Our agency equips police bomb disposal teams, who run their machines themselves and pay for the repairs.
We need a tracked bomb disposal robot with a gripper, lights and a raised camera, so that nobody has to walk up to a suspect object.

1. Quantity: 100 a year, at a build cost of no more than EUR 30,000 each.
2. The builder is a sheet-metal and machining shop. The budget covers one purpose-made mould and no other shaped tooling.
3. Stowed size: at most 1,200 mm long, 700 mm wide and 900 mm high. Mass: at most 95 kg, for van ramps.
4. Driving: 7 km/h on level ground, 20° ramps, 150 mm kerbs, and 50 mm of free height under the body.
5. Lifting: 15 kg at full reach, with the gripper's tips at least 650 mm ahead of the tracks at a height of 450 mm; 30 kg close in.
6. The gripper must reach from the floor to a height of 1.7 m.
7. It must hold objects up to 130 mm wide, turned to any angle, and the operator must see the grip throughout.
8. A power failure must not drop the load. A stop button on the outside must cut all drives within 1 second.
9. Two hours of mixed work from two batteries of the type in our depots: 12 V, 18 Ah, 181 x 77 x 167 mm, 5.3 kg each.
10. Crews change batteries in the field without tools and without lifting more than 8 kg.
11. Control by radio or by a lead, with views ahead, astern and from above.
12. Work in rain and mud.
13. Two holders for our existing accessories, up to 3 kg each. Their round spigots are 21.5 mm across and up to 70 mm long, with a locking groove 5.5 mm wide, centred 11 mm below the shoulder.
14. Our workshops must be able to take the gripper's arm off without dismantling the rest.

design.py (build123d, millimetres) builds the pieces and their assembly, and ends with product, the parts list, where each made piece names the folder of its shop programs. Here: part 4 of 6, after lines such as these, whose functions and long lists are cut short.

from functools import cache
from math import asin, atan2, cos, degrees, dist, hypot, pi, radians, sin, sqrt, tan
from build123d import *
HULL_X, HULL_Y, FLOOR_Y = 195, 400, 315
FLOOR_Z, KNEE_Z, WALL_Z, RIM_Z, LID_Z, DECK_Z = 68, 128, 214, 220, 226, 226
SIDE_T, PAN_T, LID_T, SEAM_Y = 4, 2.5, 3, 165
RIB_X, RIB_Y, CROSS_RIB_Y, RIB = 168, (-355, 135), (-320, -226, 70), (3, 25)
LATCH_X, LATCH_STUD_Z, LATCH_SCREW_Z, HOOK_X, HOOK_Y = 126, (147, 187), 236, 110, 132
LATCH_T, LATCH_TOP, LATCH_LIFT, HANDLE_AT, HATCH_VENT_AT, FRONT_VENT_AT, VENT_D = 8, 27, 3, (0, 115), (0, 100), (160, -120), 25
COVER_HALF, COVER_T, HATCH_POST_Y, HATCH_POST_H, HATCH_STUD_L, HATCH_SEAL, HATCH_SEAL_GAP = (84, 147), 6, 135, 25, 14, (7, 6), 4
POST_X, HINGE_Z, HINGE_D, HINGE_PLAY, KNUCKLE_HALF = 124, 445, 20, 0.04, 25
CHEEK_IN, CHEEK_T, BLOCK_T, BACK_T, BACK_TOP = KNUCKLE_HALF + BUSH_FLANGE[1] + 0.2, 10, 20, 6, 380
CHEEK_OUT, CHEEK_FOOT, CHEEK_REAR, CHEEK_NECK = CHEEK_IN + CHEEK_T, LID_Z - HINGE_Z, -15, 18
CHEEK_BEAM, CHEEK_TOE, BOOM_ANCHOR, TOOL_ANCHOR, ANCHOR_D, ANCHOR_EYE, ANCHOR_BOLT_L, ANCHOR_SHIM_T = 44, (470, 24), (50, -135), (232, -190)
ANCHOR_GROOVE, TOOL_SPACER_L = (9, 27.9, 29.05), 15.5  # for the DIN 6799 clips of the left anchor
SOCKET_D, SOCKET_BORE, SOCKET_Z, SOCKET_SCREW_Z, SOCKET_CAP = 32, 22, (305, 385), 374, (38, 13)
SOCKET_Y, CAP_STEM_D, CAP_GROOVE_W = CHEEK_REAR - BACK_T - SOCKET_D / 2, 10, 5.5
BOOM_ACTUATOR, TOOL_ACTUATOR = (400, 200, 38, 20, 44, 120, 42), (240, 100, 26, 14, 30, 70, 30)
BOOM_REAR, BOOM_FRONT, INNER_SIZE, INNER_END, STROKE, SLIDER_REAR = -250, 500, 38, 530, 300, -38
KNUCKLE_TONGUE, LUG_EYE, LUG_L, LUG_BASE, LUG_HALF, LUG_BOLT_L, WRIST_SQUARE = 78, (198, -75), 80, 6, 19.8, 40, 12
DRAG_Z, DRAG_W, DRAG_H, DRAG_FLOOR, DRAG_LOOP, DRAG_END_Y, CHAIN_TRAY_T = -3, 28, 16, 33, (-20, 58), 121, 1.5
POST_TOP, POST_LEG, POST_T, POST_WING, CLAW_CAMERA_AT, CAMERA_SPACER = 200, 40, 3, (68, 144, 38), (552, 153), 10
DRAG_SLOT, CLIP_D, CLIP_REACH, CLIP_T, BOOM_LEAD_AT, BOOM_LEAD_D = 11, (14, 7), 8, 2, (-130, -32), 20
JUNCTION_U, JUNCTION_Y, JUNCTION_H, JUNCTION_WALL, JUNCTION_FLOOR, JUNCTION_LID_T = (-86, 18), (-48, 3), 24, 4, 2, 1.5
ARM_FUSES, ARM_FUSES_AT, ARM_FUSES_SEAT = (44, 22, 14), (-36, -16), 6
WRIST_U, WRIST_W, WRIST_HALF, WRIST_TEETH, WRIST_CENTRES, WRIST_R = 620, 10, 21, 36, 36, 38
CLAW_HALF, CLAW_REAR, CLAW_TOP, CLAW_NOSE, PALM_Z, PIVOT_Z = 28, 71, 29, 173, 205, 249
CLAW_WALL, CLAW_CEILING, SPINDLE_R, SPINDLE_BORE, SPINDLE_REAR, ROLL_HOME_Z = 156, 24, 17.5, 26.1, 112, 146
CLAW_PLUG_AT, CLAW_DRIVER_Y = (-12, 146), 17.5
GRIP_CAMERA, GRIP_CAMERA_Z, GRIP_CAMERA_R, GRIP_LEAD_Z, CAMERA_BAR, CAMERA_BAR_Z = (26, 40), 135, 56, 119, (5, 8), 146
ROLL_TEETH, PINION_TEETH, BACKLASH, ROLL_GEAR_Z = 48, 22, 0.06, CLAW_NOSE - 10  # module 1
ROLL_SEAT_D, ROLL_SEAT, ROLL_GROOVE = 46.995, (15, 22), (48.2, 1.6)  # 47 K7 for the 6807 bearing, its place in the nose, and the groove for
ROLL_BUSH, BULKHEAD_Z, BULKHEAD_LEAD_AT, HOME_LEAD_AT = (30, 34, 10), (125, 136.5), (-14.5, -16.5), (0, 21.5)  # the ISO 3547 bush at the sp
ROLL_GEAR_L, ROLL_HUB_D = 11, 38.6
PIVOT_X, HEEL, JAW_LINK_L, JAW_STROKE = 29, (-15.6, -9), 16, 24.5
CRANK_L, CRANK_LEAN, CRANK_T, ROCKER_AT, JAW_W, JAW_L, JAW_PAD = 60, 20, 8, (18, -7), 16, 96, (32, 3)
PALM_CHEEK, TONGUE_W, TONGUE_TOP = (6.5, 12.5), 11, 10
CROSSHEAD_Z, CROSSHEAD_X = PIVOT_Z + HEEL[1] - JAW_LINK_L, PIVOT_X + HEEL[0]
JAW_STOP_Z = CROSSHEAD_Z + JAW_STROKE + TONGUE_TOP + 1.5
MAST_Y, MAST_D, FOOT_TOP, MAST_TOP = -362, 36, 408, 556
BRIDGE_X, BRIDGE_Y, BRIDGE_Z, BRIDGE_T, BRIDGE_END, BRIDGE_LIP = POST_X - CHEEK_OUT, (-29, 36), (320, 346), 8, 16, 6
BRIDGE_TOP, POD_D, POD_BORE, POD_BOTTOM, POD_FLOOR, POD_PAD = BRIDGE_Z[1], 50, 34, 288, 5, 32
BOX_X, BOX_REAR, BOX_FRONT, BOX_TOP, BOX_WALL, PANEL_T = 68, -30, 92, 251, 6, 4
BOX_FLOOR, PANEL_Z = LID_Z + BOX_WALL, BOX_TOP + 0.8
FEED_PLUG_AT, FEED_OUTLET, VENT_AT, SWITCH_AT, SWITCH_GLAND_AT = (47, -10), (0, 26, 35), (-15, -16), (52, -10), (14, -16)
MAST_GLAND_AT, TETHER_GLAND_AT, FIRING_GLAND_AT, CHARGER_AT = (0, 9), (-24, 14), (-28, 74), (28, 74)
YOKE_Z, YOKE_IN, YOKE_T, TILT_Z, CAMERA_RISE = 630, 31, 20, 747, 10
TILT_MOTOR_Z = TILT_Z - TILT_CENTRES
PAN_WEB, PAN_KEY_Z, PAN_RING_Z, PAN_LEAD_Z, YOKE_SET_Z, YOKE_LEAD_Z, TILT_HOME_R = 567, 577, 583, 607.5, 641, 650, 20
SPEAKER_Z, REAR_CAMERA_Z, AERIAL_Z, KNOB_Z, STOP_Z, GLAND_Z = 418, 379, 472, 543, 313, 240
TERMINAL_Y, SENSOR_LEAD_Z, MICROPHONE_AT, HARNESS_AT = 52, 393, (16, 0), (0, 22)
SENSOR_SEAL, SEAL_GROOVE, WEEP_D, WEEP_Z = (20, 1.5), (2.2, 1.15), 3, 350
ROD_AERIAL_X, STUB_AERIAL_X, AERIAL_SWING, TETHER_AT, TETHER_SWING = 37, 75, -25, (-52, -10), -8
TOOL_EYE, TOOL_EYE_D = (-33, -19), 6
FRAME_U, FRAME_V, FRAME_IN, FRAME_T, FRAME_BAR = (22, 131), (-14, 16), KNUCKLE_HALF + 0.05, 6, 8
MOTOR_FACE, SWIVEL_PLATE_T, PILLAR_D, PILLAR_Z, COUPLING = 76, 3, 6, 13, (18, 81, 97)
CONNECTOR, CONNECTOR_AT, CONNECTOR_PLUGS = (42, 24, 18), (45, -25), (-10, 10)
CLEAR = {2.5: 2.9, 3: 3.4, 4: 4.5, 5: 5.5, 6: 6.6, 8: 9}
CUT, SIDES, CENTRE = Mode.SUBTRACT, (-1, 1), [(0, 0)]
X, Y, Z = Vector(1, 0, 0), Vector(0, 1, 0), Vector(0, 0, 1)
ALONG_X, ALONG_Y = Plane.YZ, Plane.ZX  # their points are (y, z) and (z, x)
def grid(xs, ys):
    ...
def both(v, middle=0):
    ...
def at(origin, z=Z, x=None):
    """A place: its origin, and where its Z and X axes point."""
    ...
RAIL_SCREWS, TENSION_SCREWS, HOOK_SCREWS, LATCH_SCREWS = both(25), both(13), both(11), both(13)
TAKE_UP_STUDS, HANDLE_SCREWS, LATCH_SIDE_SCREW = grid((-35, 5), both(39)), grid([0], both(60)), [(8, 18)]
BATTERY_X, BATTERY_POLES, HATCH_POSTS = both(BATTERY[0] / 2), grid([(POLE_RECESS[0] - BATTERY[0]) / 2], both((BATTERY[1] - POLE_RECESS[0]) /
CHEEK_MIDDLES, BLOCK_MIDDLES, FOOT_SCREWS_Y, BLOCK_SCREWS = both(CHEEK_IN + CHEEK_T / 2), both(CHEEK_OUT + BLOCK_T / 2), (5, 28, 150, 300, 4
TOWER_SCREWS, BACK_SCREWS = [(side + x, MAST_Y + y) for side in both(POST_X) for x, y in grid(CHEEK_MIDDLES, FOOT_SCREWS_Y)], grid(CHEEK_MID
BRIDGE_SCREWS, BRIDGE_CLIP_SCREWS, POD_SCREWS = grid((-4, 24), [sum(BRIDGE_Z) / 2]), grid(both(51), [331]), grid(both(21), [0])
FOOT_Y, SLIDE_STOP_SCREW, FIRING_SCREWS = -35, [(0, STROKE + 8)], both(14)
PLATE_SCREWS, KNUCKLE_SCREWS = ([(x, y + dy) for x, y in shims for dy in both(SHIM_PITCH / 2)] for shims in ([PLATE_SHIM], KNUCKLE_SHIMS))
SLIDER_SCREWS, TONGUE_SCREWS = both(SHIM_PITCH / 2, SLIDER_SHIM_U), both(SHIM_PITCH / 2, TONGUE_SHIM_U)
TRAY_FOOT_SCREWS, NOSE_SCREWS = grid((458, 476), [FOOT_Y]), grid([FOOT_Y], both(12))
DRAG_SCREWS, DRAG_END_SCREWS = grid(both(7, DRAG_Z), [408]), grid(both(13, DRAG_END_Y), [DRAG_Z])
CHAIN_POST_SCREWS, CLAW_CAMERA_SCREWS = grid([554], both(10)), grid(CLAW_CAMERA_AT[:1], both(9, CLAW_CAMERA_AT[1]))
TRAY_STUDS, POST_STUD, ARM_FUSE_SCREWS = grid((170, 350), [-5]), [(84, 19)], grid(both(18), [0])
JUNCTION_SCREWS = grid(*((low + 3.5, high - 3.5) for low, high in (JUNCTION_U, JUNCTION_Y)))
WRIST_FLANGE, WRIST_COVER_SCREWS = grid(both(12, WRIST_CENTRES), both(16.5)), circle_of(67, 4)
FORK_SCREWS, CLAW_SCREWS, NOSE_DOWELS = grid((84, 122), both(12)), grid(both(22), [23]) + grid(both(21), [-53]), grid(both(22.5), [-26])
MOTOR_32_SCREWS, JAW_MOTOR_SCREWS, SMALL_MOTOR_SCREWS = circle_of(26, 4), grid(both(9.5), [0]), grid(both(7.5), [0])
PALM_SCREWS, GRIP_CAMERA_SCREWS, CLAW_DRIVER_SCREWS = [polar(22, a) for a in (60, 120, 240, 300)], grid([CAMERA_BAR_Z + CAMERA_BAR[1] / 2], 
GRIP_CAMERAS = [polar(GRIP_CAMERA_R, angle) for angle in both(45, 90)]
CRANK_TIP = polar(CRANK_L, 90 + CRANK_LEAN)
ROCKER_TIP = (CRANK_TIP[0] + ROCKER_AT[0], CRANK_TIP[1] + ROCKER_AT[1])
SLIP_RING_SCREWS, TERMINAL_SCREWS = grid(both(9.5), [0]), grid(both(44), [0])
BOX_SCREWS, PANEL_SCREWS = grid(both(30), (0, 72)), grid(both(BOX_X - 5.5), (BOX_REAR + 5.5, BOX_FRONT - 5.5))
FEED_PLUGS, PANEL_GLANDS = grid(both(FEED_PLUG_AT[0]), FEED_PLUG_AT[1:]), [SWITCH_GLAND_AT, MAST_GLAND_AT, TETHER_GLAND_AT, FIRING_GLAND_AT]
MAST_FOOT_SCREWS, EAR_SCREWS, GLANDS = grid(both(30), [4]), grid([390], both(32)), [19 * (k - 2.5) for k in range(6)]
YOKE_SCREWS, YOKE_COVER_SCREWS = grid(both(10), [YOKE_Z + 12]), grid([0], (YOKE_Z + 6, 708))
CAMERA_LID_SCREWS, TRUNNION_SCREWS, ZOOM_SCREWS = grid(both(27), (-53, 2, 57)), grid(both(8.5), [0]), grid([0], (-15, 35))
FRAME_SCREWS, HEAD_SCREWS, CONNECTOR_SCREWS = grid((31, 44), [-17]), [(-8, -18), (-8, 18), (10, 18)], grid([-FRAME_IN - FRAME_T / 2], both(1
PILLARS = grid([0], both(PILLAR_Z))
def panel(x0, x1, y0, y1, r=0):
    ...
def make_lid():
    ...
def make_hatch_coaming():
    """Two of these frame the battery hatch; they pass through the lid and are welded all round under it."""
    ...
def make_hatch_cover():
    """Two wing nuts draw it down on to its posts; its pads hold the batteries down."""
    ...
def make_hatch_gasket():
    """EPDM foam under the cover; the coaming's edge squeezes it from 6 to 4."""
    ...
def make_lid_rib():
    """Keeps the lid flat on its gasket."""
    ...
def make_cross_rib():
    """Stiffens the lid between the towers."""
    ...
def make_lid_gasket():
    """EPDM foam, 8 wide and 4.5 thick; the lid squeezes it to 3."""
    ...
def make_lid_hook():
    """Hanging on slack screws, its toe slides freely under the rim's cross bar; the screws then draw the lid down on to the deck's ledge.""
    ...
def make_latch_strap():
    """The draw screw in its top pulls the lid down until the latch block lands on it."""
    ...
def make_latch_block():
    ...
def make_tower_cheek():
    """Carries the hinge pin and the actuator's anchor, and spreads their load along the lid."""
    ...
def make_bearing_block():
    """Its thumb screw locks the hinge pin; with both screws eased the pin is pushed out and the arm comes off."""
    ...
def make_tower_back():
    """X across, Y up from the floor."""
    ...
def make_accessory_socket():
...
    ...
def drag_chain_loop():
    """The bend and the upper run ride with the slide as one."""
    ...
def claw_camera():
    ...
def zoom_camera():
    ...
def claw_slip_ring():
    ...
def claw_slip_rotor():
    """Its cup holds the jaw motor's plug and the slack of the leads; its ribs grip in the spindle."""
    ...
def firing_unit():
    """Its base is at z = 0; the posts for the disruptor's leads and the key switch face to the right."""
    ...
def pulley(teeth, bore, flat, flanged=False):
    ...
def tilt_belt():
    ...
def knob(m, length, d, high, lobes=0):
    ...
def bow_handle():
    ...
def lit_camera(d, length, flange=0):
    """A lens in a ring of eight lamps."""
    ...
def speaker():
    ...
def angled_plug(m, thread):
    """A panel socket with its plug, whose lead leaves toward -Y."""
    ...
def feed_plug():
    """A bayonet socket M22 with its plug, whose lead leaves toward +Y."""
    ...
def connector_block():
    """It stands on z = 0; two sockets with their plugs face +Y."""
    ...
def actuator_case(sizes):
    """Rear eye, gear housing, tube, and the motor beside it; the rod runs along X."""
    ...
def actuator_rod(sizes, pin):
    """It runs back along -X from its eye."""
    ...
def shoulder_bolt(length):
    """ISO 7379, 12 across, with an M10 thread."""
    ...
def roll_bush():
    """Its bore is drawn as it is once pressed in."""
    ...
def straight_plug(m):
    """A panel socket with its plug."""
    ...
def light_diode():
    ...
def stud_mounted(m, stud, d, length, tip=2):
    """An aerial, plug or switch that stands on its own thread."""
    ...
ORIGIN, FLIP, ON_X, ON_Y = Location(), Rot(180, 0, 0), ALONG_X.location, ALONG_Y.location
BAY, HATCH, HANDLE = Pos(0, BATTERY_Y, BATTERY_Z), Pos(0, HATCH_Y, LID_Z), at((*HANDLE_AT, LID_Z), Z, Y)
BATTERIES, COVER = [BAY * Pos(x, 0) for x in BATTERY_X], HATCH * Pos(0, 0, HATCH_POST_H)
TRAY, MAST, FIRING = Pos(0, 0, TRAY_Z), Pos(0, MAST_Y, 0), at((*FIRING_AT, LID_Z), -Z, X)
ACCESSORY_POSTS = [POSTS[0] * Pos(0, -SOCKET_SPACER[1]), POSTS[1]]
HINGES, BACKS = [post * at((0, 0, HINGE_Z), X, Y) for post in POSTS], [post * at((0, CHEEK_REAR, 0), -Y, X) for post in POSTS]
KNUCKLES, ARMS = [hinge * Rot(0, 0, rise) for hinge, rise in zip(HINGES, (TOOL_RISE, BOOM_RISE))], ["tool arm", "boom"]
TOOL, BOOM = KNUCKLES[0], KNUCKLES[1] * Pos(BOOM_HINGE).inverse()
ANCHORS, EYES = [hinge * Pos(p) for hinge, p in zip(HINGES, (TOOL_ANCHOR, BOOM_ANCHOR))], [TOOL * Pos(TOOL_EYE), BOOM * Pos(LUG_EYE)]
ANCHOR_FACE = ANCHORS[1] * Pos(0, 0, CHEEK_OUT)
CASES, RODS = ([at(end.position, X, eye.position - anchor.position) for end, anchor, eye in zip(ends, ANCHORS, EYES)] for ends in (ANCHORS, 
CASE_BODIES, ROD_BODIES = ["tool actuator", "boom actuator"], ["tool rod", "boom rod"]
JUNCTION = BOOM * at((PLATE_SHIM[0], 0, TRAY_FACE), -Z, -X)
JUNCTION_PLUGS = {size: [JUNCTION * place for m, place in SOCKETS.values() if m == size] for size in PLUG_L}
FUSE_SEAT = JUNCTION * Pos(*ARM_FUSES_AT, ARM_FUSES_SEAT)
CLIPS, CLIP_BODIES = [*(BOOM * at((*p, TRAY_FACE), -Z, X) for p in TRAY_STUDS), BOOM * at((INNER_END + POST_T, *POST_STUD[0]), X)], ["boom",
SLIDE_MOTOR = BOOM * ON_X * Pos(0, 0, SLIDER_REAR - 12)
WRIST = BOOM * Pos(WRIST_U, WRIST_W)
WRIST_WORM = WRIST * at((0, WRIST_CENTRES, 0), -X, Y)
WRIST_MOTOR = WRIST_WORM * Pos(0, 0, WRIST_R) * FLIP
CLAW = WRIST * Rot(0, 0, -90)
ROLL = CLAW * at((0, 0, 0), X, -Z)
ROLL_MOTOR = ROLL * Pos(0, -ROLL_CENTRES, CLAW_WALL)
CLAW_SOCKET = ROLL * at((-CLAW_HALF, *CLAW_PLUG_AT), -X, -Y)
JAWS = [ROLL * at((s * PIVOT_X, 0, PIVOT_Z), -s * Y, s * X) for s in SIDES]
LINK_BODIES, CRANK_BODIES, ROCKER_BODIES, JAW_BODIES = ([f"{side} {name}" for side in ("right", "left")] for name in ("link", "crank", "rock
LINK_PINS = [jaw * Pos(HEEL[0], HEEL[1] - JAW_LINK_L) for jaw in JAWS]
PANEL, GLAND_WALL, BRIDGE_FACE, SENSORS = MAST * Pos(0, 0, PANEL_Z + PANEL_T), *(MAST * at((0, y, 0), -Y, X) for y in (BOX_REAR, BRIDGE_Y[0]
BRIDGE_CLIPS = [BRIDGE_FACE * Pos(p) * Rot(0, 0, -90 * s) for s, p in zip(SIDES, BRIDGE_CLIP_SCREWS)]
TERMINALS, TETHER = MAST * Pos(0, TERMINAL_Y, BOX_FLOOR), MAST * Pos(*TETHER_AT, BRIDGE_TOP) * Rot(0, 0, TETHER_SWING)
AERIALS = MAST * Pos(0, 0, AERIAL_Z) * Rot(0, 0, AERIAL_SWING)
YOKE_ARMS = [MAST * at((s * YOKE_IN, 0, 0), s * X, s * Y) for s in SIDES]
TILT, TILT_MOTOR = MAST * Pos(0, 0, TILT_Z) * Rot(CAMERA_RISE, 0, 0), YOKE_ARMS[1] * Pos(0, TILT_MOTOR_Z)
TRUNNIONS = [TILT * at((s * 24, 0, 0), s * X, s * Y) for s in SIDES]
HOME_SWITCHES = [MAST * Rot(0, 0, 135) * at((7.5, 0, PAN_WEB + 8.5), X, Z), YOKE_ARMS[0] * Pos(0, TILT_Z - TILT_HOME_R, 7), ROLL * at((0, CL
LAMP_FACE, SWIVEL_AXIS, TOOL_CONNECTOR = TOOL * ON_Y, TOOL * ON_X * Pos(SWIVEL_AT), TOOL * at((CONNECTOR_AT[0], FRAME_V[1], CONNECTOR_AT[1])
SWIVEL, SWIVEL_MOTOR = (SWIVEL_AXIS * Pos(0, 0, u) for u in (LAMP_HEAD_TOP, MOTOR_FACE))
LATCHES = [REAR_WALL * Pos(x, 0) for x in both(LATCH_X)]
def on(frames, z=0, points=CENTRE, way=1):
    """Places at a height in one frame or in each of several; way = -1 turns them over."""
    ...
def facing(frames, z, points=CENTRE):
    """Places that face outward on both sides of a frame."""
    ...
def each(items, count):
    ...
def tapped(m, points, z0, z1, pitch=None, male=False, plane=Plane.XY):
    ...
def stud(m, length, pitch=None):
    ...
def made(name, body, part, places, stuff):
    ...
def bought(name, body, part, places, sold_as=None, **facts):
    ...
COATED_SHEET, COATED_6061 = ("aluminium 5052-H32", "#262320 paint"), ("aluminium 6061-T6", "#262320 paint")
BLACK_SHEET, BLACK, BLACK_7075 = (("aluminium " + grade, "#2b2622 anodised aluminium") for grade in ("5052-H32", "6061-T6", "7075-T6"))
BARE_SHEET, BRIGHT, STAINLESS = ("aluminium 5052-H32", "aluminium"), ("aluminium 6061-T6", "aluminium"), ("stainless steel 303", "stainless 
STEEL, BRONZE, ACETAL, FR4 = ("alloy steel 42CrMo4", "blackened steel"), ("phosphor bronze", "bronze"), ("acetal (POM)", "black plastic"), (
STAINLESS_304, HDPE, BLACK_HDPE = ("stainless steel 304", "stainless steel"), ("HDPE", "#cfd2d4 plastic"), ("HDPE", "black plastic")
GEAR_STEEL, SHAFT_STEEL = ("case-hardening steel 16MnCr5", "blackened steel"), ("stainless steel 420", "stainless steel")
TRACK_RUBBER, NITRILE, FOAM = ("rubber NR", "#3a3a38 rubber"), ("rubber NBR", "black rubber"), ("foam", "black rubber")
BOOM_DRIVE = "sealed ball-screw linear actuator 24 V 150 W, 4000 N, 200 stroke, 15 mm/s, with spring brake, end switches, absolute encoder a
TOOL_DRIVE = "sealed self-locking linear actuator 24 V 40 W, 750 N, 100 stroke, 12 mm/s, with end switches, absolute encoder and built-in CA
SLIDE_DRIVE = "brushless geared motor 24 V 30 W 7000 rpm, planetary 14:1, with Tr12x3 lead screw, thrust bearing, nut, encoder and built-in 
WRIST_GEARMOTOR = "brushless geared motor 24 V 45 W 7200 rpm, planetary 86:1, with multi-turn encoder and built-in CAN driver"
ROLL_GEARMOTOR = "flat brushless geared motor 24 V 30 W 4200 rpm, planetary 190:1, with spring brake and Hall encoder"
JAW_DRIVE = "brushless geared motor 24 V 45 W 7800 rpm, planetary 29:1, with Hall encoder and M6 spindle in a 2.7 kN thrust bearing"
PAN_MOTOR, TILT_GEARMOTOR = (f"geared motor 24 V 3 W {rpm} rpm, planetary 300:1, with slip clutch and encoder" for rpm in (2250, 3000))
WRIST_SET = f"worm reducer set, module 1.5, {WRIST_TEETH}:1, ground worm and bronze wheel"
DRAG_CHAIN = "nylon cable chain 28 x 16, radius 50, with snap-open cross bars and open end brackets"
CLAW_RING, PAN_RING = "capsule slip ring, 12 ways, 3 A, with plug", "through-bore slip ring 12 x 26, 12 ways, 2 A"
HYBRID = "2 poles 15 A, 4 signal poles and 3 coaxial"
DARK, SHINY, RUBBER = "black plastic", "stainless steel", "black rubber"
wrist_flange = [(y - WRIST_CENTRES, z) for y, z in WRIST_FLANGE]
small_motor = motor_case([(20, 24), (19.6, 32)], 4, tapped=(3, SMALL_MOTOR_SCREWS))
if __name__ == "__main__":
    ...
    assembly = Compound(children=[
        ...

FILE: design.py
        *bought("Slide gearmotor", "boom", motor_case([(32, 46), (31, 62)], 12, tapped=(3, MOTOR_32_SCREWS)), SLIDE_MOTOR, SLIDE_DRIVE, finish="black paint", grams=380, threads=tapped(3, MOTOR_32_SCREWS, 0, -9)),  # Slide gearmotor
        *bought("Lead screw", "lead screw", motor_shaft(12, STROKE + 65), SLIDE_MOTOR, SLIDE_DRIVE, finish="steel", grams=270),  # Lead screw
        *bought("Lead nut", "slide", lead_nut(), on(BOOM * ON_X, SLIDER_REAR + 5), SLIDE_DRIVE, finish="bronze", grams=70),  # Lead nut
        *bought("Slide motor screw", "boom", flat_screw(3, 18), on(SLIDE_MOTOR, 12, MOTOR_32_SCREWS)),  # Slide motor screw
        *bought("Nut screw", "slide", button_screw(4, 14), on(BOOM * ON_X, SLIDER_REAR + 5, grid(both(15), [0]), -1)),  # Nut screw
        *made("Boom slider", "slide", make_boom_slider(), BOOM, ACETAL),  # Boom slider
        *bought("Slider magnet", "slide", sleeve(0, 6, 0, 3, "MAGNET 6x3"), on(BOOM * ON_Y, BOOM_Y[0] + 2.3, [(0, -18)])),  # Slider magnet
        *bought("Reed switch", "boom", brick(14, 28, -6, 0, 2), on(BOOM * ON_Y, BOOM_Y[0], grid([0], (-18, STROKE - 18))), "sealed flat reed switch 24 V 0.5 A", finish=DARK, grams=5),  # Reed switch
        *made("Inner boom", "slide", make_inner_boom(), BOOM, BLACK),  # Inner boom
        *bought("Slider screw", "slide", button_screw(4, 10), facing(BOOM * ON_Y, INNER_SIZE / 2, grid([0], SLIDER_SCREWS))),  # Slider screw
        *made("Slide stop", "boom", make_slide_stop(), BOOM, BRIGHT),  # Slide stop
        *bought("Stop screw", "boom", button_screw(6, 20), on(BOOM * ON_Y, BOOM_Y[0], SLIDE_STOP_SCREW, -1), finish="blackened steel"),  # Stop screw
        *made("Chain tray", "boom", make_chain_tray(), BOOM, BLACK_SHEET),  # Chain tray
        *bought("Boom side screw", "boom", button_screw(5, 16), on(BOOM, BOOM_Z[1], PLATE_SCREWS) + on(BOOM, TRAY_FACE - JUNCTION_FLOOR, PLATE_SCREWS, -1) + on(BOOM, TRAY_FACE, TRAY_FOOT_SCREWS, -1), finish=SHINY),  # Boom side screw
        *made("Junction box", "boom", make_junction_box(), JUNCTION, BLACK),  # Junction box
        *bought("Arm fuses", "boom", brick(*ARM_FUSES[:2], 0, ARM_FUSES[2], 2, (CLEAR[3], 0, ARM_FUSES[2], ARM_FUSE_SCREWS)), FUSE_SEAT, "mini blade fuse block with terminals, 4 ways, with fuses of 7.5, 4, 4 and 1 A", finish=DARK, grams=20),  # Arm fuses
        *bought("Arm fuse screw", "boom", button_screw(3, 18), on(FUSE_SEAT, ARM_FUSES[2], ARM_FUSE_SCREWS)),  # Arm fuse screw
        *bought("Boom plug", "boom", straight_plug(16), JUNCTION_PLUGS[16], f"hybrid socket M16, {HYBRID}, with its straight plug", finish="black paint", grams=40, threads=stud(16, 7, 1)),  # Boom plug
        *bought("Motor plug", "boom", straight_plug(12), JUNCTION_PLUGS[12], "hybrid socket M12, 4 poles 6 A and 4 signal poles, with its straight plug", finish="black paint", grams=22, threads=stud(12, 7, 1)),  # Motor plug
        *bought("Sensor plug", "boom", straight_plug(8), JUNCTION_PLUGS[8], "screened socket M8, 4 poles 3 A, with its straight plug", finish="black paint", grams=8, threads=stud(8, 7, 1)),  # Sensor plug
        *made("Junction lid", "boom", make_junction_lid(), on(JUNCTION, JUNCTION_H), BLACK_SHEET),  # Junction lid
        *bought("Junction lid screw", "boom", button_screw(3, 8), on(JUNCTION, JUNCTION_H + JUNCTION_LID_T, JUNCTION_SCREWS), finish="blackened steel"),  # Junction lid screw
        *bought("Clip stud", CLIP_BODIES, clinch_stud(4, 12), on(CLIPS[:2], -CHAIN_TRAY_T) + on(CLIPS[2], -POST_T)),  # Clip stud
        *bought("Loom clip", "boom", p_clip(CLIP_D[0]), CLIPS[:2], "nylon P-clip 14", finish=DARK, material="PA6", grams=1),  # Loom clip
        *bought("Lead clip", "slide", p_clip(CLIP_D[1]), CLIPS[2], "nylon P-clip 7", finish=DARK, material="PA6", grams=0.6),  # Lead clip
        *bought("Clip nut", CLIP_BODIES, lock_nut(4), on(CLIPS, CLIP_T)),  # Clip nut
        *bought("Cable chain bed", "boom", drag_chain_bed(), BOOM, DRAG_CHAIN, finish="#38393b plastic", material="PA6-GF30", grams=110),  # Cable chain bed
        *bought("Cable chain loop", "slide", drag_chain_loop(), BOOM, DRAG_CHAIN, finish="#38393b plastic", material="PA6-GF30", grams=160, threads=tapped(4, DRAG_END_SCREWS, INNER_END, INNER_END - 10, plane=ALONG_X)),  # Cable chain loop
        *bought("Chain bed nut", "boom", clinch_nut(4), on(BOOM * ON_Y, DRAG_FLOOR - CHAIN_TRAY_T, DRAG_SCREWS, -1)),  # Chain bed nut
        *bought("Chain bed screw", "boom", button_screw(4, 8), on(BOOM * ON_Y, DRAG_FLOOR + 3, DRAG_SCREWS)),  # Chain bed screw
        *made("Chain post", "slide", make_chain_post(), BOOM, BLACK_SHEET),  # Chain post
        *bought("Chain end screw", "slide", button_screw(4, 12), on(BOOM * ON_X, INNER_END + POST_T, DRAG_END_SCREWS), finish=SHINY),  # Chain end screw
        *bought("Neck screw", "slide", button_screw(5, 12), facing(BOOM, INNER_SIZE / 2, grid(TONGUE_SCREWS, [0])) + on(BOOM, POST_FACE, CHAIN_POST_SCREWS, -1), finish=SHINY),  # Neck screw
        *bought("Claw camera", "slide", claw_camera(), on(BOOM, POST_FACE - CAMERA_SPACER, [CLAW_CAMERA_AT]), "sealed colour camera 12 V 1 W, 36 x 30 x 38", finish="#55504f anodised aluminium", grams=70, threads=tapped(4, grid([0], both(9)), 0, -10)),  # Claw camera
        *bought("Camera spacer", "slide", sleeve(4.3, 8, -CAMERA_SPACER, 0), on(BOOM, POST_FACE, CLAW_CAMERA_SCREWS), "spacer sleeve 4.3 x 8 x 10", finish=BLACK[1], material=BLACK[0], grams=1),  # Camera spacer
        *bought("Claw camera screw", "slide", cap_screw(4, 20), on(BOOM, -WRIST_HALF, CLAW_CAMERA_SCREWS), finish=SHINY),  # Claw camera screw
        # Wrist
        *made("Wrist housing", "slide", make_wrist_housing(), WRIST, BLACK),  # Wrist housing
        *made("Wrist cover", "slide", make_wrist_cover(), facing(WRIST, WRIST_HALF), BLACK),  # Wrist cover
        *bought("Wrist cover screw", "slide", flat_screw(3, 10), facing(WRIST, WRIST_HALF + 5, WRIST_COVER_SCREWS), finish=SHINY),  # Wrist cover screw
        *bought("Wrist bearing outer", "slide", bearing("6902", "outer"), facing(WRIST, WRIST_HALF - 5)),  # Wrist bearing outer
        *bought("Wrist bearing inner", "claw", bearing("6902", "inner"), facing(WRIST, WRIST_HALF - 5)),  # Wrist bearing inner
        *made("Wrist shaft", "claw", make_wrist_shaft(), CLAW, STEEL),  # Wrist shaft
        *bought("Wrist key", "claw", key(5, 5, 25), [CLAW * Rot(0, 0, turn) * Pos(4.5, 0) for turn in (0, 180)], material="steel C45", grams=5),  # Wrist key
        *bought("Wrist wheel", "claw", worm_wheel(1.5, WRIST_TEETH, 16, [(26, -12, 12), (19, -16, 16)], [(15.03, -16, 16)], [(5, 9.8 * s) for s in SIDES]), CLAW, WRIST_SET, finish="bronze", material="bronze CuAl10Ni", grams=230),  # Wrist wheel
        *bought("Wrist worm", "wrist worm", worm(18, 3, (12, -34, -26), (12, 27, 35), 6, 2, 1.5), WRIST_WORM, WRIST_SET, finish="steel", material="case-hardening steel 16MnCr5", grams=85),  # Wrist worm
        *bought("Worm bearing outer", "slide", contact_bearing("outer"), on(WRIST_WORM, -34) + on(WRIST_WORM, 27), finish="steel", material="bearing steel 100Cr6", grams=15),  # Worm bearing outer
        *bought("Worm bearing inner", "wrist worm", contact_bearing("inner"), on(WRIST_WORM, -34) + on(WRIST_WORM, 27), finish="steel", material="bearing steel 100Cr6", grams=7),  # Worm bearing inner
        *bought("Worm shim", "slide", sleeve(20, 27.9, 0, 0.5), on(WRIST_WORM, -34.5), "shim DIN 988 20x28x0.5, picked to set the bearings' play", finish="steel", material="spring steel", grams=1.2),  # Worm shim
        *made("Worm cap", "slide", make_worm_cap(), on(WRIST_WORM, -WRIST_R, way=-1), BLACK),  # Worm cap
        *bought("Worm cap screw", "slide", flat_screw(3, 10), on(WRIST_WORM, -WRIST_R - 3, wrist_flange, -1), finish=SHINY),  # Worm cap screw
        *bought("Wrist gearmotor", "slide", motor_case([(32, 44), (31, 72)], 6, (27.96, 3), flange=(panel(-17, 17, *both(WRIST_HALF), 4), 4, 3, wrist_flange)), WRIST_MOTOR, WRIST_GEARMOTOR, finish="black paint", grams=430),  # Wrist gearmotor
        *bought("Wrist motor shaft", "wrist worm", motor_shaft(6, 16, 2, 4), WRIST_MOTOR, WRIST_GEARMOTOR, finish="steel", grams=7),  # Wrist motor shaft
        *bought("Wrist motor screw", "slide", cap_screw(3, 10), on(WRIST_WORM, WRIST_R + 4, wrist_flange), finish=SHINY),  # Wrist motor screw
        *made("Claw fork", "claw", make_claw_fork(), on(CLAW, -CLAW_HALF - 6) + on(CLAW, CLAW_HALF), BLACK_7075),  # Claw fork
        *made("Wrist cap", "claw", make_wrist_cap(), facing(CLAW, CLAW_HALF + 6), BLACK),  # Wrist cap
        *bought("Wrist cap screw", "claw", flat_screw(5, 16), facing(CLAW, CLAW_HALF + 11), finish=SHINY),  # Wrist cap screw
        *bought("Fork screw", "claw", button_screw(5, 14), facing(CLAW, CLAW_HALF + 6, FORK_SCREWS), finish=SHINY),  # Fork screw
        # Claw
        *made("Claw housing", "claw", make_claw_housing(), ROLL, BLACK),  # Claw housing
        *bought("Claw plug", "claw", angled_plug(16, 9), CLAW_SOCKET, f"hybrid socket M16, {HYBRID}, with its angled plug", finish="black paint", grams=45, threads=stud(16, 9, 1)),  # Claw plug
        *made("Camera bar", "claw", make_camera_bar(), on(ROLL, CAMERA_BAR_Z), BLACK),  # Camera bar
        *bought("Grip camera", "claw", lit_camera(*GRIP_CAMERA), on(ROLL, GRIP_CAMERA_Z, GRIP_CAMERAS), "sealed colour camera 12 V 3 W with a ring of white LEDs, 26 x 40", finish="black paint", grams=35),  # Grip camera
        *bought("Camera set screw", "claw", set_screw(4, 4), facing(ROLL * ON_X, GRIP_CAMERAS[0][0] + GRIP_CAMERA[0] / 2 + 4, [(GRIP_CAMERAS[0][1], CAMERA_BAR_Z + CAMERA_BAR[1] / 2)])),  # Camera set screw
        *bought("Claw grommet", "claw", grommet(8, 4, 5, 11), on(ROLL * ON_Y, CLAW_TOP, [(GRIP_LEAD_Z, 0)]), "slit push-in grommet 8 x 4", finish=RUBBER, material="rubber NBR", grams=0.4),  # Claw grommet
        *bought("Grip camera screw", "claw", button_screw(4, 10), on(ROLL * ON_Y, CLAW_TOP + CAMERA_BAR[0], GRIP_CAMERA_SCREWS), finish=SHINY),  # Grip camera screw
        *made("Claw cover", "claw", make_claw_cover(), on(ROLL, CLAW_REAR - 3), BLACK),  # Claw cover
        *bought("Claw cover screw", "claw", button_screw(4, 10), on(ROLL, CLAW_REAR - 3, CLAW_SCREWS, -1), finish=SHINY),  # Claw cover screw
        *bought("Claw driver", "claw", brick(24, 11, 0, 38, 2, (3, 0, 6, CLAW_DRIVER_SCREWS)), on(ROLL, CLAW_REAR, [(0, CLAW_DRIVER_Y)]), "potted two-channel brushless driver 24 V, 2 x 3 A, CAN, with brake output and current sensing", finish=DARK, grams=18, threads=tapped(3, CLAW_DRIVER_SCREWS, 0, 6)),  # Claw driver
        *bought("Claw slip ring", "claw", claw_slip_ring(), on(ROLL, CLAW_REAR), CLAW_RING, finish=DARK, grams=10, threads=tapped(3, SLIP_RING_SCREWS, 0, 4)),  # Claw slip ring
        *bought("Claw slip rotor", "palm", claw_slip_rotor(), on(ROLL, CLAW_REAR), CLAW_RING, finish=DARK, grams=5),  # Claw slip rotor
        *bought("Slip ring screw", "claw", flat_screw(3, 6), on(ROLL, CLAW_REAR - 3, SLIP_RING_SCREWS, -1)),  # Slip ring screw
        *bought("Claw driver screw", "claw", flat_screw(3, 8), on(ROLL * Pos(0, CLAW_DRIVER_Y), CLAW_REAR - 3, CLAW_DRIVER_SCREWS, -1)),  # Claw driver screw
        *bought("Roll gearmotor", "claw", motor_case([(32, 46), (43, 22), (32, 14)], 8, (15.96, 2), (3, MOTOR_32_SCREWS)), ROLL_MOTOR, ROLL_GEARMOTOR, finish="black paint", grams=350, threads=tapped(3, MOTOR_32_SCREWS, 0, -9)),  # Roll gearmotor
        *bought("Roll motor shaft", "roll pinion", motor_shaft(8, 25, 3, 6.5, journal=8.5), ROLL_MOTOR, ROLL_GEARMOTOR, finish="steel", grams=17),  # Roll motor shaft
        *bought("Roll motor screw", "claw", flat_screw(3, 10), on(ROLL_MOTOR, 5, MOTOR_32_SCREWS)),  # Roll motor screw
        *made("Roll pinion", "roll pinion", make_roll_pinion(), on(ROLL_MOTOR, 6.5), GEAR_STEEL),  # Roll pinion
        *bought("Pinion bearing", "claw", sleeve(8.04, 12, 0, 8), on(ROLL, CLAW_NOSE + 0.2, ROLL_MOTOR_AT), "drawn-cup needle bearing HK0808, 8 x 12 x 8", finish="steel", material="bearing steel 100Cr6", grams=2.7),  # Pinion bearing
        *bought("Nose dowel", "claw", dowel(4, 12), on(ROLL, CLAW_NOSE - 7, NOSE_DOWELS)),  # Nose dowel
        *made("Claw nose", "claw", make_claw_nose(), on(ROLL, CLAW_NOSE), BLACK),  # Claw nose

        *bought("Claw nose screw", "claw", cap_screw(4, 16), on(ROLL, CLAW_NOSE + 6.5, CLAW_SCREWS), finish=SHINY),  # Claw nose screw
        *bought("Roll bearing outer", "claw", bearing("6807", "outer"), on(ROLL, CLAW_NOSE + ROLL_SEAT[0]), finish="steel", material="bearing steel 100Cr6", grams=18),  # Roll bearing outer
        *bought("Roll bearing inner", "palm", bearing("6807", "inner"), on(ROLL, CLAW_NOSE + ROLL_SEAT[0]), finish="steel", material="bearing steel 100Cr6", grams=11),  # Roll bearing inner
        *bought("Roll snap ring", "claw", circlip(43.6, ROLL_GROOVE[0], 1.5, "snap ring for bores SB 47, 1.5 thick"), on(ROLL, CLAW_NOSE + ROLL_SEAT[0] - 1.5), finish="blackened steel", material="spring steel", flexible=True, grams=3.8),  # Roll snap ring
        *bought("Roll bush", "claw", roll_bush(), on(ROLL, BULKHEAD_Z[1]), "self-lubricating polymer plain bearing 30 x 34 x 10, 35 MPa", finish="grey plastic", material=ACETAL[0], grams=3),  # Roll bush
        *made("Roll spindle", "palm", make_roll_spindle(), ROLL, BLACK_7075),  # Roll spindle
        *made("Roll spacer", "palm", make_roll_spacer(), on(ROLL, ROLL_GEAR_Z + ROLL_GEAR_L), BRIGHT),  # Roll spacer
        *bought("Roll key", "palm", key(4, 4, 8), ROLL * Pos(SPINDLE_R - 2.3, 0, ROLL_GEAR_Z + 5.5), material="steel C45", grams=1),  # Roll key
        *made("Roll gear", "palm", make_roll_gear(), on(ROLL, ROLL_GEAR_Z), GEAR_STEEL),  # Roll gear
        *bought("Roll circlip", "palm", circlip(33, 40, 1.5, "circlip DIN 471 35x1.5"), on(ROLL, ROLL_GEAR_Z - 1.5), finish="blackened steel", material="spring steel", flexible=True, grams=4),  # Roll circlip
        *made("Palm", "palm", make_palm(), ROLL, BLACK_7075),  # Palm
        *bought("Palm screw", "palm", flat_screw(5, 14), on(ROLL, PALM_Z + 8, PALM_SCREWS), finish=SHINY),  # Palm screw
        *bought("Jaw gearmotor", "palm", motor_case([(26, 42), (25.6, 44)], 6, tapped=(3, JAW_MOTOR_SCREWS)), on(ROLL, PALM_Z), JAW_DRIVE, finish="black paint", grams=230, threads=tapped(3, JAW_MOTOR_SCREWS, 0, -9)),  # Jaw gearmotor
        *bought("Jaw screw", "jaw screw", motor_shaft(6, 52), on(ROLL, PALM_Z), JAW_DRIVE, finish="steel", grams=15, threads=tapped(6, CENTRE, 2, 52, male=True)),  # Jaw screw
        *bought("Jaw stop", "palm", dowel(3, 24), on(ROLL * ON_X, -12, grid(both(sum(PALM_CHEEK) / 2), [JAW_STOP_Z]))),  # Jaw stop
        *bought("Jaw motor screw", "palm", flat_screw(3, 14), on(ROLL, PALM_Z + 8, JAW_MOTOR_SCREWS)),  # Jaw motor screw
        *made("Crosshead", "crosshead", make_crosshead(), on(ROLL, CROSSHEAD_Z), BRONZE),  # Crosshead
        *made("Jaw link", each(LINK_BODIES, 2), make_jaw_link(), [p * Pos(0, 0, z - 1) for p in LINK_PINS for z in both(CRANK_T / 2 + 1.1)], STAINLESS_304),  # Jaw link
        *bought("Link pin", ["crosshead", "crosshead", *CRANK_BODIES], dowel(4, 12), on(LINK_PINS, -6) + on(JAWS, -6, [HEEL])),  # Link pin
        *made("Jaw crank", CRANK_BODIES, make_jaw_crank(), JAWS, BLACK_7075),  # Jaw crank
        *made("Jaw rocker", ROCKER_BODIES, make_jaw_rocker(), on(JAWS, 0, [ROCKER_AT]), BLACK_7075),  # Jaw rocker
        *bought("Jaw pivot", CRANK_BODIES + ROCKER_BODIES, dowel(6, 24), on(JAWS, -12) + on(JAWS, -12, [ROCKER_AT])),  # Jaw pivot
        *made("Jaw", JAW_BODIES, make_jaw(), JAWS, BLACK_7075),  # Jaw
        *bought("Jaw pin", CRANK_BODIES + ROCKER_BODIES, dowel(4, JAW_W), on(JAWS, -JAW_W / 2, [CRANK_TIP]) + on(JAWS, -JAW_W / 2, [ROCKER_TIP])),  # Jaw pin
        *made("Jaw pad", JAW_BODIES, make_jaw_pad(), [jaw * at((JAW_PAD[1] - PIVOT_X, JAW_L - JAW_PAD[0] / 2, 0), -X, Y) for jaw in JAWS], NITRILE),  # Jaw pad
        # Lid and latches
        *made("Lid gasket", "hull", make_lid_gasket(), Pos(0, 0, RIM_Z), FOAM),  # Lid gasket
        *made("Lid", "hull", make_lid(), ORIGIN, COATED_SHEET),  # Lid
        *made("Lid rib", "hull", make_lid_rib(), on(ORIGIN, LID_Z - LID_T, grid(both(RIB_X), [0])), COATED_6061),  # Lid rib
        *made("Cross rib", "hull", make_cross_rib(), on(ORIGIN, LID_Z - LID_T, grid([0], CROSS_RIB_Y)), COATED_6061),  # Cross rib
        *made("Hatch coaming", "hull", make_hatch_coaming(), [HATCH * Rot(0, 0, turn) for turn in (0, 180)], COATED_SHEET),  # Hatch coaming
        *bought("Hatch post", "hull", hatch_post(), on(HATCH, 0, HATCH_POSTS), "hexagon spacer M6 x 25, male and female", finish=SHINY, material=STAINLESS[0], grams=17, threads=tapped(6, CENTRE, 0, 12) + tapped(6, CENTRE, HATCH_POST_H, HATCH_POST_H + HATCH_STUD_L, male=True)),  # Hatch post
        *bought("Hatch post screw", "hull", button_screw(6, 12), on(HATCH, -LID_T, HATCH_POSTS, -1)),  # Hatch post screw
        *made("Hatch cover", "hull", make_hatch_cover(), COVER, BLACK),  # Hatch cover
        *made("Hatch gasket", "hull", make_hatch_gasket(), COVER * FLIP, FOAM),  # Hatch gasket
        *bought("Hatch wing nut", "hull", wing_nut(), on(COVER, COVER_T, HATCH_POSTS), finish=SHINY),  # Hatch wing nut
        *made("Lid hook", "hull", make_lid_hook(), on(ORIGIN, LID_Z - LID_T, grid(both(HOOK_X), [HOOK_Y])), BRIGHT),  # Lid hook
        *bought("Hook screw", "hull", knob(5, 16, 20, 4), on(ORIGIN, LID_Z, [(s * HOOK_X + x, HOOK_Y) for s in SIDES for x in HOOK_SCREWS]), "knurled thumb screw DIN 653 M5x16", finish=SHINY, grams=12, threads=stud(5, 16)),  # Hook screw
        *bought("Lid handle", "hull", bow_handle(), HANDLE, "bow handle 120, M5", finish=BLACK[1], material=BLACK[0], grams=45, threads=tapped(5, HANDLE_SCREWS, 0, 12)),  # Lid handle
        *bought("Handle screw", "hull", button_screw(5, 12), on(HANDLE, -LID_T, HANDLE_SCREWS, -1)),  # Handle screw
        *made("Latch block", "hull", make_latch_block(), on(ORIGIN, LID_Z, grid(both(LATCH_X), [-HULL_Y])), BRIGHT),  # Latch block
        *bought("Latch block screw", "hull", flat_screw(4, 12), on(ORIGIN, LID_Z - LID_T, [(s * LATCH_X + x, 8 - HULL_Y) for s in SIDES for x in LATCH_SCREWS], -1)),  # Latch block screw
        *made("Latch strap", "hull", make_latch_strap(), LATCHES, BLACK),  # Latch strap
        *bought("Latch screw", "hull", flat_screw(6, 25), on(LATCHES, LATCH_T + 6, [(0, LATCH_SCREW_Z)]), finish="blackened steel"),  # Latch screw
        *bought("Latch side screw", "hull", cap_screw(4, 8), facing([Pos(x, -HULL_Y, LID_Z) * ON_X for x in both(LATCH_X)], 22, LATCH_SIDE_SCREW), finish=SHINY),  # Latch side screw
        *bought("Draw screw", "hull", knob(5, 16, 20, 4), on(ORIGIN, LID_Z + 32, grid(both(LATCH_X), [-HULL_Y - LATCH_T / 2])), "knurled thumb screw DIN 653 M5x16", finish=SHINY, grams=12, threads=stud(5, 16)),  # Draw screw
        *bought("Wing nut", "hull", wing_nut(), [p * Rot(0, 0, 90) for p in on(LATCHES, LATCH_T, grid([0], LATCH_STUD_Z))], finish=SHINY),  # Wing nut
        *bought("Firing unit", "hull", firing_unit(), FIRING, "isolated two-channel firing unit 24 V, CAN, with key arming switch and four binding posts", finish="#3d362e plastic", grams=85, threads=tapped(4, grid(FIRING_SCREWS, [0]), 0, -9)),  # Firing unit
        *bought("Firing unit screw", "hull", button_screw(4, 10), on(FIRING, LID_T, grid(FIRING_SCREWS, [0])), finish=SHINY),  # Firing unit screw
        # Towers, hinges and actuators
        *made("Tower cheek", "hull", make_tower_cheek(), [hinge * Pos(0, 0, z) for hinge in HINGES for z in CHEEK_MIDDLES], BLACK),  # Tower cheek
        *bought("Tower screw", "hull", button_screw(5, 16), on(ORIGIN, LID_Z - LID_T, TOWER_SCREWS, -1)),  # Tower screw
        *made("Tower back", "hull", make_tower_back(), BACKS, COATED_6061),  # Tower back
        *bought("Back screw", "hull", button_screw(4, 14), on(BACKS, BACK_T, BACK_SCREWS), finish=SHINY),  # Back screw
        *made("Socket spacer", "hull", make_socket_spacer(), BACKS[0], COATED_6061),  # Socket spacer
        *made("Accessory socket", "hull", make_accessory_socket(), on(ACCESSORY_POSTS, 0, [(0, SOCKET_Y)]), COATED_6061),  # Accessory socket
        *made("Socket cap", "hull", make_socket_cap(), on(ACCESSORY_POSTS, SOCKET_Z[1], [(0, SOCKET_Y)]), BRIGHT),  # Socket cap
        *bought("Socket screw", "hull", cap_screw(5, 10), on([post * ON_Y for post in ACCESSORY_POSTS], SOCKET_Y - SOCKET_D / 2, [(SOCKET_SCREW_Z, 0)], -1), finish=SHINY),  # Socket screw
        *made("Bearing block", "hull", make_bearing_block(), [hinge * Pos(0, 0, z) for hinge in HINGES for z in BLOCK_MIDDLES], BLACK),  # Bearing block
        *bought("Block screw", "hull", button_screw(6, 30), facing(HINGES, CHEEK_OUT + BLOCK_T, BLOCK_SCREWS), finish=SHINY),  # Block screw
        *made("Hinge pin", "hull", make_hinge_pin(), HINGES, SHAFT_STEEL),  # Hinge pin
        *bought("Thumb screw", "hull", knob(6, 16, 24, 5), on([hinge * ON_X for hinge in HINGES], (HINGE_PLAY - HINGE_D) / 2 - 16, grid([0], BLOCK_MIDDLES), -1), "knurled thumb screw DIN 653 M6x16", finish=SHINY, grams=20, threads=stud(6, 16)),  # Thumb screw
        *made("Hinge bush", each(ARMS, 2), make_hinge_bush(), facing(KNUCKLES, KNUCKLE_HALF), BRONZE),  # Hinge bush
        *bought("Tool actuator", CASE_BODIES[0], actuator_case(TOOL_ACTUATOR), CASES[0], TOOL_DRIVE, finish="black paint", grams=750),  # Tool actuator
        *bought("Tool actuator rod", ROD_BODIES[0], actuator_rod(TOOL_ACTUATOR, TOOL_EYE_D), RODS[0], TOOL_DRIVE, finish=SHINY, grams=170),  # Tool actuator rod
        *bought("Boom actuator", CASE_BODIES[1], actuator_case(BOOM_ACTUATOR), CASES[1], BOOM_DRIVE, finish="black paint", grams=2900),  # Boom actuator
        *bought("Boom actuator rod", ROD_BODIES[1], actuator_rod(BOOM_ACTUATOR, ANCHOR_D), RODS[1], BOOM_DRIVE, finish=SHINY, grams=650),  # Boom actuator rod
        *made("Anchor pin", "hull", make_anchor_pin(), ANCHORS[0], SHAFT_STEEL),  # Anchor pin
        *bought("Anchor clip", "hull", circlip(ANCHOR_GROOVE[0], 18.5, 1.1, "DIN6799 9", 7.6), facing(ANCHORS[0] * Rot(0, 0, -90), ANCHOR_GROOVE[1])),  # Anchor clip
        *bought("Tool anchor spacer", "hull", sleeve(12.2, 18, 0, TOOL_SPACER_L), facing(ANCHORS[0], ANCHOR_GROOVE[1] - TOOL_SPACER_L), "spacer sleeve 12.2 x 18 x 15.5", finish="zinc steel", material="mild steel S235", grams=17),  # Tool anchor spacer
        *bought("Anchor spacer", "hull", sleeve(12.2, 18, 0, 17), facing(ANCHORS[1], CHEEK_IN - 17), "spacer sleeve 12.2 x 18 x 17", finish="zinc steel", material="mild steel S235", grams=18),  # Anchor spacer
        *bought("Anchor shim", "hull", sleeve(12.1, 18, 0, ANCHOR_SHIM_T), ANCHOR_FACE, "shim washer DIN 988 12x18x1.2", finish="steel", material="spring steel", grams=1.3),  # Anchor shim
        *bought("Anchor bolt", "hull", shoulder_bolt(ANCHOR_BOLT_L), on(ANCHOR_FACE, ANCHOR_SHIM_T), "shoulder screw ISO 7379 12x80, M10", finish="blackened steel", material=STEEL[0], grams=95, threads=tapped(10, CENTRE, -ANCHOR_BOLT_L, -ANCHOR_BOLT_L - 16, male=True)),  # Anchor bolt
        *bought("Lug bolt", "boom", shoulder_bolt(LUG_BOLT_L), on(EYES[1], LUG_HALF), "shoulder screw ISO 7379 12x40, M10", finish="blackened steel", material=STEEL[0], grams=60, threads=tapped(10, CENTRE, -LUG_BOLT_L, -LUG_BOLT_L - 16, male=True)),  # Lug bolt
        *bought("Pivot nut", ["hull", "boom"], lock_nut(10), on(ANCHOR_FACE, ANCHOR_SHIM_T - ANCHOR_BOLT_L, way=-1) + on(EYES[1], LUG_HALF - LUG_BOLT_L, way=-1)),  # Pivot nut
        # Connection box, bridge and mast
        *made("Connection box", "hull", make_connection_box(), MAST, BLACK),  # Connection box
        *bought("Harness grommet", "hull", grommet(25, 18, BOX_WALL, 30), on(MAST, BOX_FLOOR, [HARNESS_AT]), "push-in grommet 25 x 18", finish=RUBBER, material="rubber NBR", grams=4),  # Harness grommet
        *bought("Terminal strip", "hull", brick(96, 20, 0, 16, 2, (3, 0, 9, TERMINAL_SCREWS)), TERMINALS, "double-deck terminal strip, 44 ways, 25 A, five of them with fuses of 15, 10, 4, 2 and 2 A", finish="grey plastic", material="PA6-GF30", grams=70, threads=tapped(3, TERMINAL_SCREWS, 0, 9)),  # Terminal strip
        *bought("Terminal screw", "hull", flat_screw(3, 14), on(TERMINALS, -BOX_WALL, TERMINAL_SCREWS, -1)),  # Terminal screw
        *bought("Box screw", "hull", button_screw(5, 10), on(MAST, LID_Z - LID_T, BOX_SCREWS, -1)),  # Box screw
        *made("Panel gasket", "hull", make_panel_gasket(), on(MAST, BOX_TOP), NITRILE),  # Panel gasket
        *made("Box panel", "hull", make_box_panel(), on(MAST, PANEL_Z), BLACK),  # Box panel
        *bought("Panel screw", "hull", button_screw(4, 12), on(PANEL, 0, PANEL_SCREWS), finish=SHINY),  # Panel screw
        *bought("Feed plug", "hull", feed_plug(), on(PANEL, 0, FEED_PLUGS), f"bayonet socket M22, {HYBRID}, with its angled plug", finish="#1c1e26 paint", grams=75, threads=stud(22, 10, 1.5)),  # Feed plug
        *bought("Vent plug", "hull", stud_mounted(12, 10, 17, 6), on(PANEL, 0, [VENT_AT]), "membrane vent M12", finish=DARK, grams=3, threads=stud(12, 10)),  # Vent plug
        *bought("Charger socket", "hull", stud_mounted(16, 14, 24, 14), on(PANEL, 0, [CHARGER_AT]), "charger socket M16, 2 poles, 24 V 10 A, with cap", finish=DARK, grams=20, threads=stud(16, 12, 1)),  # Charger socket
        *bought("Cable gland", "hull", gland(), on(GLAND_WALL, 0, grid(GLANDS, [GLAND_Z])) + on(PANEL, 0, PANEL_GLANDS), finish=SHINY),  # Cable gland
        *made("Mast bridge", "hull", make_mast_bridge(), MAST, BLACK),  # Mast bridge
        *bought("Bridge screw", "hull", button_screw(6, 20), facing(MAST * ON_X, BRIDGE_X + CHEEK_T, BRIDGE_SCREWS), finish=SHINY),  # Bridge screw
        *bought("Bridge clip", "hull", p_clip(CLIP_D[1]), BRIDGE_CLIPS, "nylon P-clip 7", finish=DARK, material="PA6", grams=0.6),  # Bridge clip
        *bought("Bridge clip screw", "hull", cap_screw(4, 8), on(BRIDGE_CLIPS, CLIP_T), finish=SHINY),  # Bridge clip screw
        *made("Stop pod", "hull", make_stop_pod(), MAST, BLACK),  # Stop pod
        *bought("Pod screw", "hull", flat_screw(4, 16), on(MAST, BRIDGE_TOP, POD_SCREWS)),  # Pod screw
        *bought("Pod grommet", "hull", grommet(10, 6.2, POD_FLOOR, 13, 1.07), on(MAST, POD_BOTTOM, [MAST_GLAND_AT], -1), "sealing grommet 10 x 6", finish=RUBBER, material="rubber NBR", grams=0.5),  # Pod grommet
        *bought("Stop button", "hull", revolved([(0, -30), (11, -30), (11, 0), (15, 0), (15, 5), (9, 5), (9, 12), (18, 12), (18, 20, 4), (0, 22)]), on(BRIDGE_FACE, 0, [(0, STOP_Z)]), "latching stop switch M22, 24 V 5 A", finish="#3a2420 plastic", grams=40, threads=stud(22, 12, 1.5)),  # Stop button
        *bought("Power switch", "hull", stud_mounted(16, 26, 20, 6, 1), on(MAST, BRIDGE_TOP, [SWITCH_AT]), "sealed lit push switch M16, 24 V 5 A, with potted lead", finish=SHINY, grams=18, threads=stud(16, 12, 1)),  # Power switch
        *bought("Tether plug", "hull", angled_plug(12, 10), TETHER, "sealed circular socket M12, 8 poles, with its angled plug", finish="#6d6b5c paint", grams=45, threads=stud(12, 10, 1.5)),  # Tether plug
        *bought("Mast bush", "hull", revolved([(4, -8), (13.7, -8, 1.5), (13.7, 0), (14.8, 0), (14.8, 2), (6, 9), (4, 9)]), on(MAST, BRIDGE_TOP), "conical sealing grommet 25 x 8", finish=RUBBER, material="rubber EPDM", grams=7),  # Mast bush
        *made("Mast foot", "hull", make_mast_foot(), MAST, BLACK),  # Mast foot
        *bought("Mast foot screw", "hull", cap_screw(6, 70), on(MAST, FOOT_TOP, MAST_FOOT_SCREWS), finish=SHINY),  # Mast foot screw
        *made("Mast tube", "hull", make_mast_tube(), MAST, BLACK),  # Mast tube
        *bought("Mast set screw", "hull", set_screw(6, 6), on(MAST * ON_Y, MAST_D / 2 + 6, grid((BRIDGE_TOP + 14, FOOT_TOP - 14), [0]))),  # Mast set screw
        *bought("Mast grommet", "hull", grommet(10, 5, 9, 13), on(SENSORS, 0, [(0, SENSOR_LEAD_Z)]), "sealing grommet 10 x 5", finish=RUBBER, material="rubber NBR", grams=0.9),  # Mast grommet
        *bought("Sensor seal", "hull", o_ring(*SENSOR_SEAL), on(SENSORS, SEAL_GROOVE[1] / 2, [(0, SENSOR_LEAD_Z)])),  # Sensor seal
        *made("Sensor housing", "hull", make_sensor_housing(), SENSORS, BLACK),  # Sensor housing
        *bought("Ear screw", "hull", cap_screw(6, 20), on(SENSORS, 8, [(x, z) for z, x in EAR_SCREWS]), finish=SHINY),  # Ear screw
        *bought("Speaker", "hull", speaker(), on(SENSORS, 46, [(0, SPEAKER_Z)]), "sealed active speaker 43 mm, 5 V 2.5 W, with built-in amplifier and mute input", finish="#8a6d3f paint", grams=45),  # Speaker
        *bought("Rear camera", "hull", sleeve(0, 30, 0, 26), on(SENSORS, 16, [(0, REAR_CAMERA_Z)]), "sealed colour camera 12 V 1 W, 30 x 26", finish="black paint", grams=40),  # Rear camera
        *bought("Microphone", "hull", stud_mounted(8, 6, 20, 12), SENSORS * ON_Y * Pos(*MICROPHONE_AT, SPEAKER_Z + 28), "sealed microphone M8, 5 V", finish=SHINY, grams=15, threads=stud(8, 6)),  # Microphone
        *made("Aerial bracket", "hull", make_aerial_bracket(), AERIALS, BLACK),  # Aerial bracket
        *bought("Aerial set screw", "hull", set_screw(5, 8), on(AERIALS * ON_X, -MAST_D / 2 - 8, [(0, 5)], -1)),  # Aerial set screw
        *bought("Rod aerial", "hull", stud_mounted(8, 10, 18, 140), on(AERIALS, 10, [(ROD_AERIAL_X, 0)]), "data aerial 900 MHz, M8 base", finish="#2b2622 plastic", grams=45, threads=stud(8, 10)),  # Rod aerial

        *bought("Stub aerial", "hull", stud_mounted(8, 10, 30, 52), on(AERIALS, 10, [(STUB_AERIAL_X, 0)]), "audio aerial 2.4 GHz, M8 base", finish="#3d362e plastic", grams=35, threads=stud(8, 10)),  # Stub aerial
        *made("Mast collar", "hull", make_mast_collar(), on(MAST, KNOB_Z), BLACK),  # Mast collar
        *bought("Mast knob", "hull", knob(6, 12, 32, 12, 6), on(MAST * ON_Y, -26.9, [(KNOB_Z, 0)], -1) + on(MAST * ON_X, -26.9, [(0, KNOB_Z)], -1), "star knob DIN 6336 M6x12", finish=SHINY, grams=30, threads=stud(6, 12)),  # Mast knob
        # Pan and tilt camera
        *made("Pan housing", "hull", make_pan_housing(), MAST, BLACK),  # Pan housing
        *bought("Pan gearmotor", "hull", small_motor, on(MAST, PAN_WEB), PAN_MOTOR, finish="steel", grams=70, threads=tapped(3, SMALL_MOTOR_SCREWS, 0, -9)),  # Pan gearmotor
        *bought("Pan motor shaft", "yoke", motor_shaft(4, 16, key_from=7, flat=0.5), on(MAST, PAN_WEB), PAN_MOTOR, finish="steel", grams=2.5),  # Pan motor shaft
        *bought("Pan motor screw", "hull", flat_screw(3, 10), on(MAST, PAN_WEB + 4, SMALL_MOTOR_SCREWS)),  # Pan motor screw
        *bought("Pan slip ring", "hull", sleeve(16.1, 25.96, 0, 20), on(MAST, PAN_RING_Z), PAN_RING, finish=DARK, grams=14),  # Pan slip ring
        *bought("Pan slip rotor", "yoke", sleeve(12.04, 16, 0, 20), on(MAST, PAN_RING_Z), PAN_RING, finish="brass", grams=5),  # Pan slip rotor
        *bought("Pan ring screw", "hull", button_screw(4, 5), on(MAST * ON_Y, -17.98, [(PAN_RING_Z + 17, 0)], -1), finish=SHINY),  # Pan ring screw
        *bought("Key hole screw", "hull", button_screw(4, 5), on(MAST * ON_X, 17, [(0, PAN_KEY_Z)]), finish="blackened steel"),  # Key hole screw
        *bought("Pan bearing outer", "hull", bearing("6001", "outer"), on(MAST, 612) + on(MAST, 620)),  # Pan bearing outer
        *bought("Pan bearing inner", "yoke", bearing("6001", "inner"), on(MAST, 612) + on(MAST, 620)),  # Pan bearing inner
        *made("Pan shaft", "yoke", make_pan_shaft(), MAST, SHAFT_STEEL),  # Pan shaft
        *bought("Pan set screw", "yoke", set_screw(3, 4), on(MAST * ON_X, 5.5, [(0, PAN_KEY_Z)])),  # Pan set screw
        *made("Yoke base", "yoke", make_yoke_base(), MAST, BLACK),  # Yoke base
        *bought("Yoke set screw", "yoke", set_screw(5, 10), on(MAST * ON_Y, 15, [(YOKE_SET_Z, 0)])),  # Yoke set screw
        *made("Yoke arm", "yoke", make_yoke_arm(), YOKE_ARMS, BLACK),  # Yoke arm
        *bought("Yoke grommet", "yoke", grommet(7, 3.5, 7, 9), on(YOKE_ARMS[0], 7, [(0, TILT_MOTOR_Z)]), "push-in grommet 7 x 3.5", finish=RUBBER, material="rubber NBR", grams=0.3),  # Yoke grommet
        *bought("Yoke screw", "yoke", cap_screw(4, 16), on(YOKE_ARMS, 7, YOKE_SCREWS)),  # Yoke screw
        *made("Yoke cover", "yoke", make_yoke_cover(), on(YOKE_ARMS, YOKE_T), BLACK),  # Yoke cover
        *bought("Yoke cover screw", "yoke", button_screw(3, 8), on(YOKE_ARMS, YOKE_T + 2, YOKE_COVER_SCREWS), finish=SHINY),  # Yoke cover screw
        *bought("Tilt bearing outer", "yoke", bearing("688", "outer"), on(YOKE_ARMS, 0, [(0, TILT_Z)])),  # Tilt bearing outer
        *bought("Tilt bearing inner", "camera", bearing("688", "inner"), on(YOKE_ARMS, 0, [(0, TILT_Z)])),  # Tilt bearing inner
        *bought("Tilt gearmotor", "yoke", small_motor, TILT_MOTOR, TILT_GEARMOTOR, finish="black paint", grams=70, threads=tapped(3, SMALL_MOTOR_SCREWS, 0, -9)),  # Tilt gearmotor
        *bought("Tilt motor shaft", "tilt motor", motor_shaft(4, 16, key_from=7, flat=0.5), TILT_MOTOR, TILT_GEARMOTOR, finish="steel", grams=2.5),  # Tilt motor shaft
        *bought("Tilt motor screw", "yoke", flat_screw(3, 14), on(TILT_MOTOR, 7, SMALL_MOTOR_SCREWS)),  # Tilt motor screw
        *bought("Small pulley", "tilt motor", pulley(20, 4.04, 0.5), on(TILT_MOTOR, 7.5), "GT2 pulley, 20 teeth, D bore 4", finish="aluminium", grams=3),  # Small pulley
        *bought("Large pulley", "camera", pulley(40, 8.04, 0.6, flanged=True), on(TRUNNIONS[1], 14.5), "GT2 pulley, 40 teeth, two flanges, D bore 8", finish="aluminium", grams=10),  # Large pulley
        *bought("Tilt belt", "yoke", tilt_belt(), on(YOKE_ARMS[1], 8.25), "toothed belt GT2 216 x 6", finish=RUBBER, material="rubber CR", grams=2),  # Tilt belt
        *made("Camera case", "camera", make_camera_case(), TILT, BLACK),  # Camera case
        *made("Trunnion", "camera", make_trunnion(), TRUNNIONS, STAINLESS),  # Trunnion
        *bought("Trunnion screw", "camera", flat_screw(3, 10), on(TRUNNIONS, 6, TRUNNION_SCREWS)),  # Trunnion screw
        *bought("Zoom camera", "camera", zoom_camera(), on(TILT, -25), "zoom block camera 10x, 12 V 3 W, with 10 mA lamp output", finish="steel", grams=130, threads=tapped(3, ZOOM_SCREWS, 0, 7)),  # Zoom camera
        *bought("Zoom screw", "camera", flat_screw(3, 8), on(TILT, -29, ZOOM_SCREWS, -1)),  # Zoom screw
        *bought("Camera window", "camera", sleeve(0, 36, 0, 2), on(TILT * ON_Y, 60, [(-3, 0)]), "glass window 36 x 2", finish="clear", material="glass", grams=5),  # Camera window
        *bought("Warning lamp", "camera", light_diode(), on(TILT * ON_Y, 56, [(21, 14)]), finish="red plastic"),  # Warning lamp
        *made("Camera lid", "camera", make_camera_lid(), on(TILT, 27), BLACK),  # Camera lid
        *bought("Camera lid screw", "camera", button_screw(3, 8), on(TILT, 29, CAMERA_LID_SCREWS), finish=SHINY),  # Camera lid screw
        *bought("Home switch", ["hull", "yoke", "claw"], brick(9, 5, 0, 4), HOME_SWITCHES, "potted Hall switch 5 V", finish=DARK, grams=0.5),  # Home switch
        *bought("Home magnet", ["yoke", "palm"], sleeve(0, 3, 0, 2, "MAGNET 3x2"), on(MAST * ON_X, -5.8, [(0, PAN_KEY_Z)]) + on(ROLL * ON_Y, SPINDLE_R - 2.2, [(ROLL_HOME_Z, 0)])),  # Home magnet
        *bought("Tilt magnet", "camera", sleeve(0, 6, 0, 3, "MAGNET 6x3"), on(TILT * ON_X, -30, [(0, -TILT_HOME_R)])),  # Tilt magnet
        # Tool arm
        *made("Knuckle", "tool arm", make_knuckle(), TOOL, BLACK),  # Knuckle
        *bought("Eye pin", "tool arm", dowel(TOOL_EYE_D, 40), on(EYES[0], -20)),  # Eye pin
        *made("Tool frame", "tool arm", make_tool_frame(), TOOL, BLACK),  # Tool frame
        *bought("Frame screw", "tool arm", button_screw(5, 16), facing(TOOL, FRAME_IN + FRAME_T, FRAME_SCREWS), finish=SHINY),  # Frame screw
        *bought("Connector block", "tool arm", connector_block(), TOOL_CONNECTOR, "sealed connector block 24 V 4 A, CAN, with two M12 sockets, their plugs and two leads", finish="#7d8087 plastic", material="PA6-GF30", grams=45),  # Connector block
        *bought("Connector screw", "tool arm", cap_screw(3, 25), on(LAMP_FACE, FRAME_V[1] + CONNECTOR[2], CONNECTOR_SCREWS), finish=SHINY),  # Connector screw
        *bought("Swivel pillar", "tool arm", sleeve(3, PILLAR_D, MOTOR_FACE + SWIVEL_PLATE_T, FRAME_U[1] - FRAME_BAR), on(SWIVEL_AXIS, 0, PILLARS), "round spacer M3 x 44, tapped through", finish="aluminium", material=BRIGHT[0], grams=2.5, threads=tapped(3, CENTRE, MOTOR_FACE + SWIVEL_PLATE_T, FRAME_U[1] - FRAME_BAR)),  # Swivel pillar
        *bought("Pillar top screw", "tool arm", flat_screw(3, 14), on(SWIVEL_AXIS, FRAME_U[1], PILLARS)),  # Pillar top screw
        *bought("Pillar screw", "tool arm", button_screw(3, 8), on(SWIVEL_MOTOR, 0, PILLARS, -1), finish=SHINY),  # Pillar screw
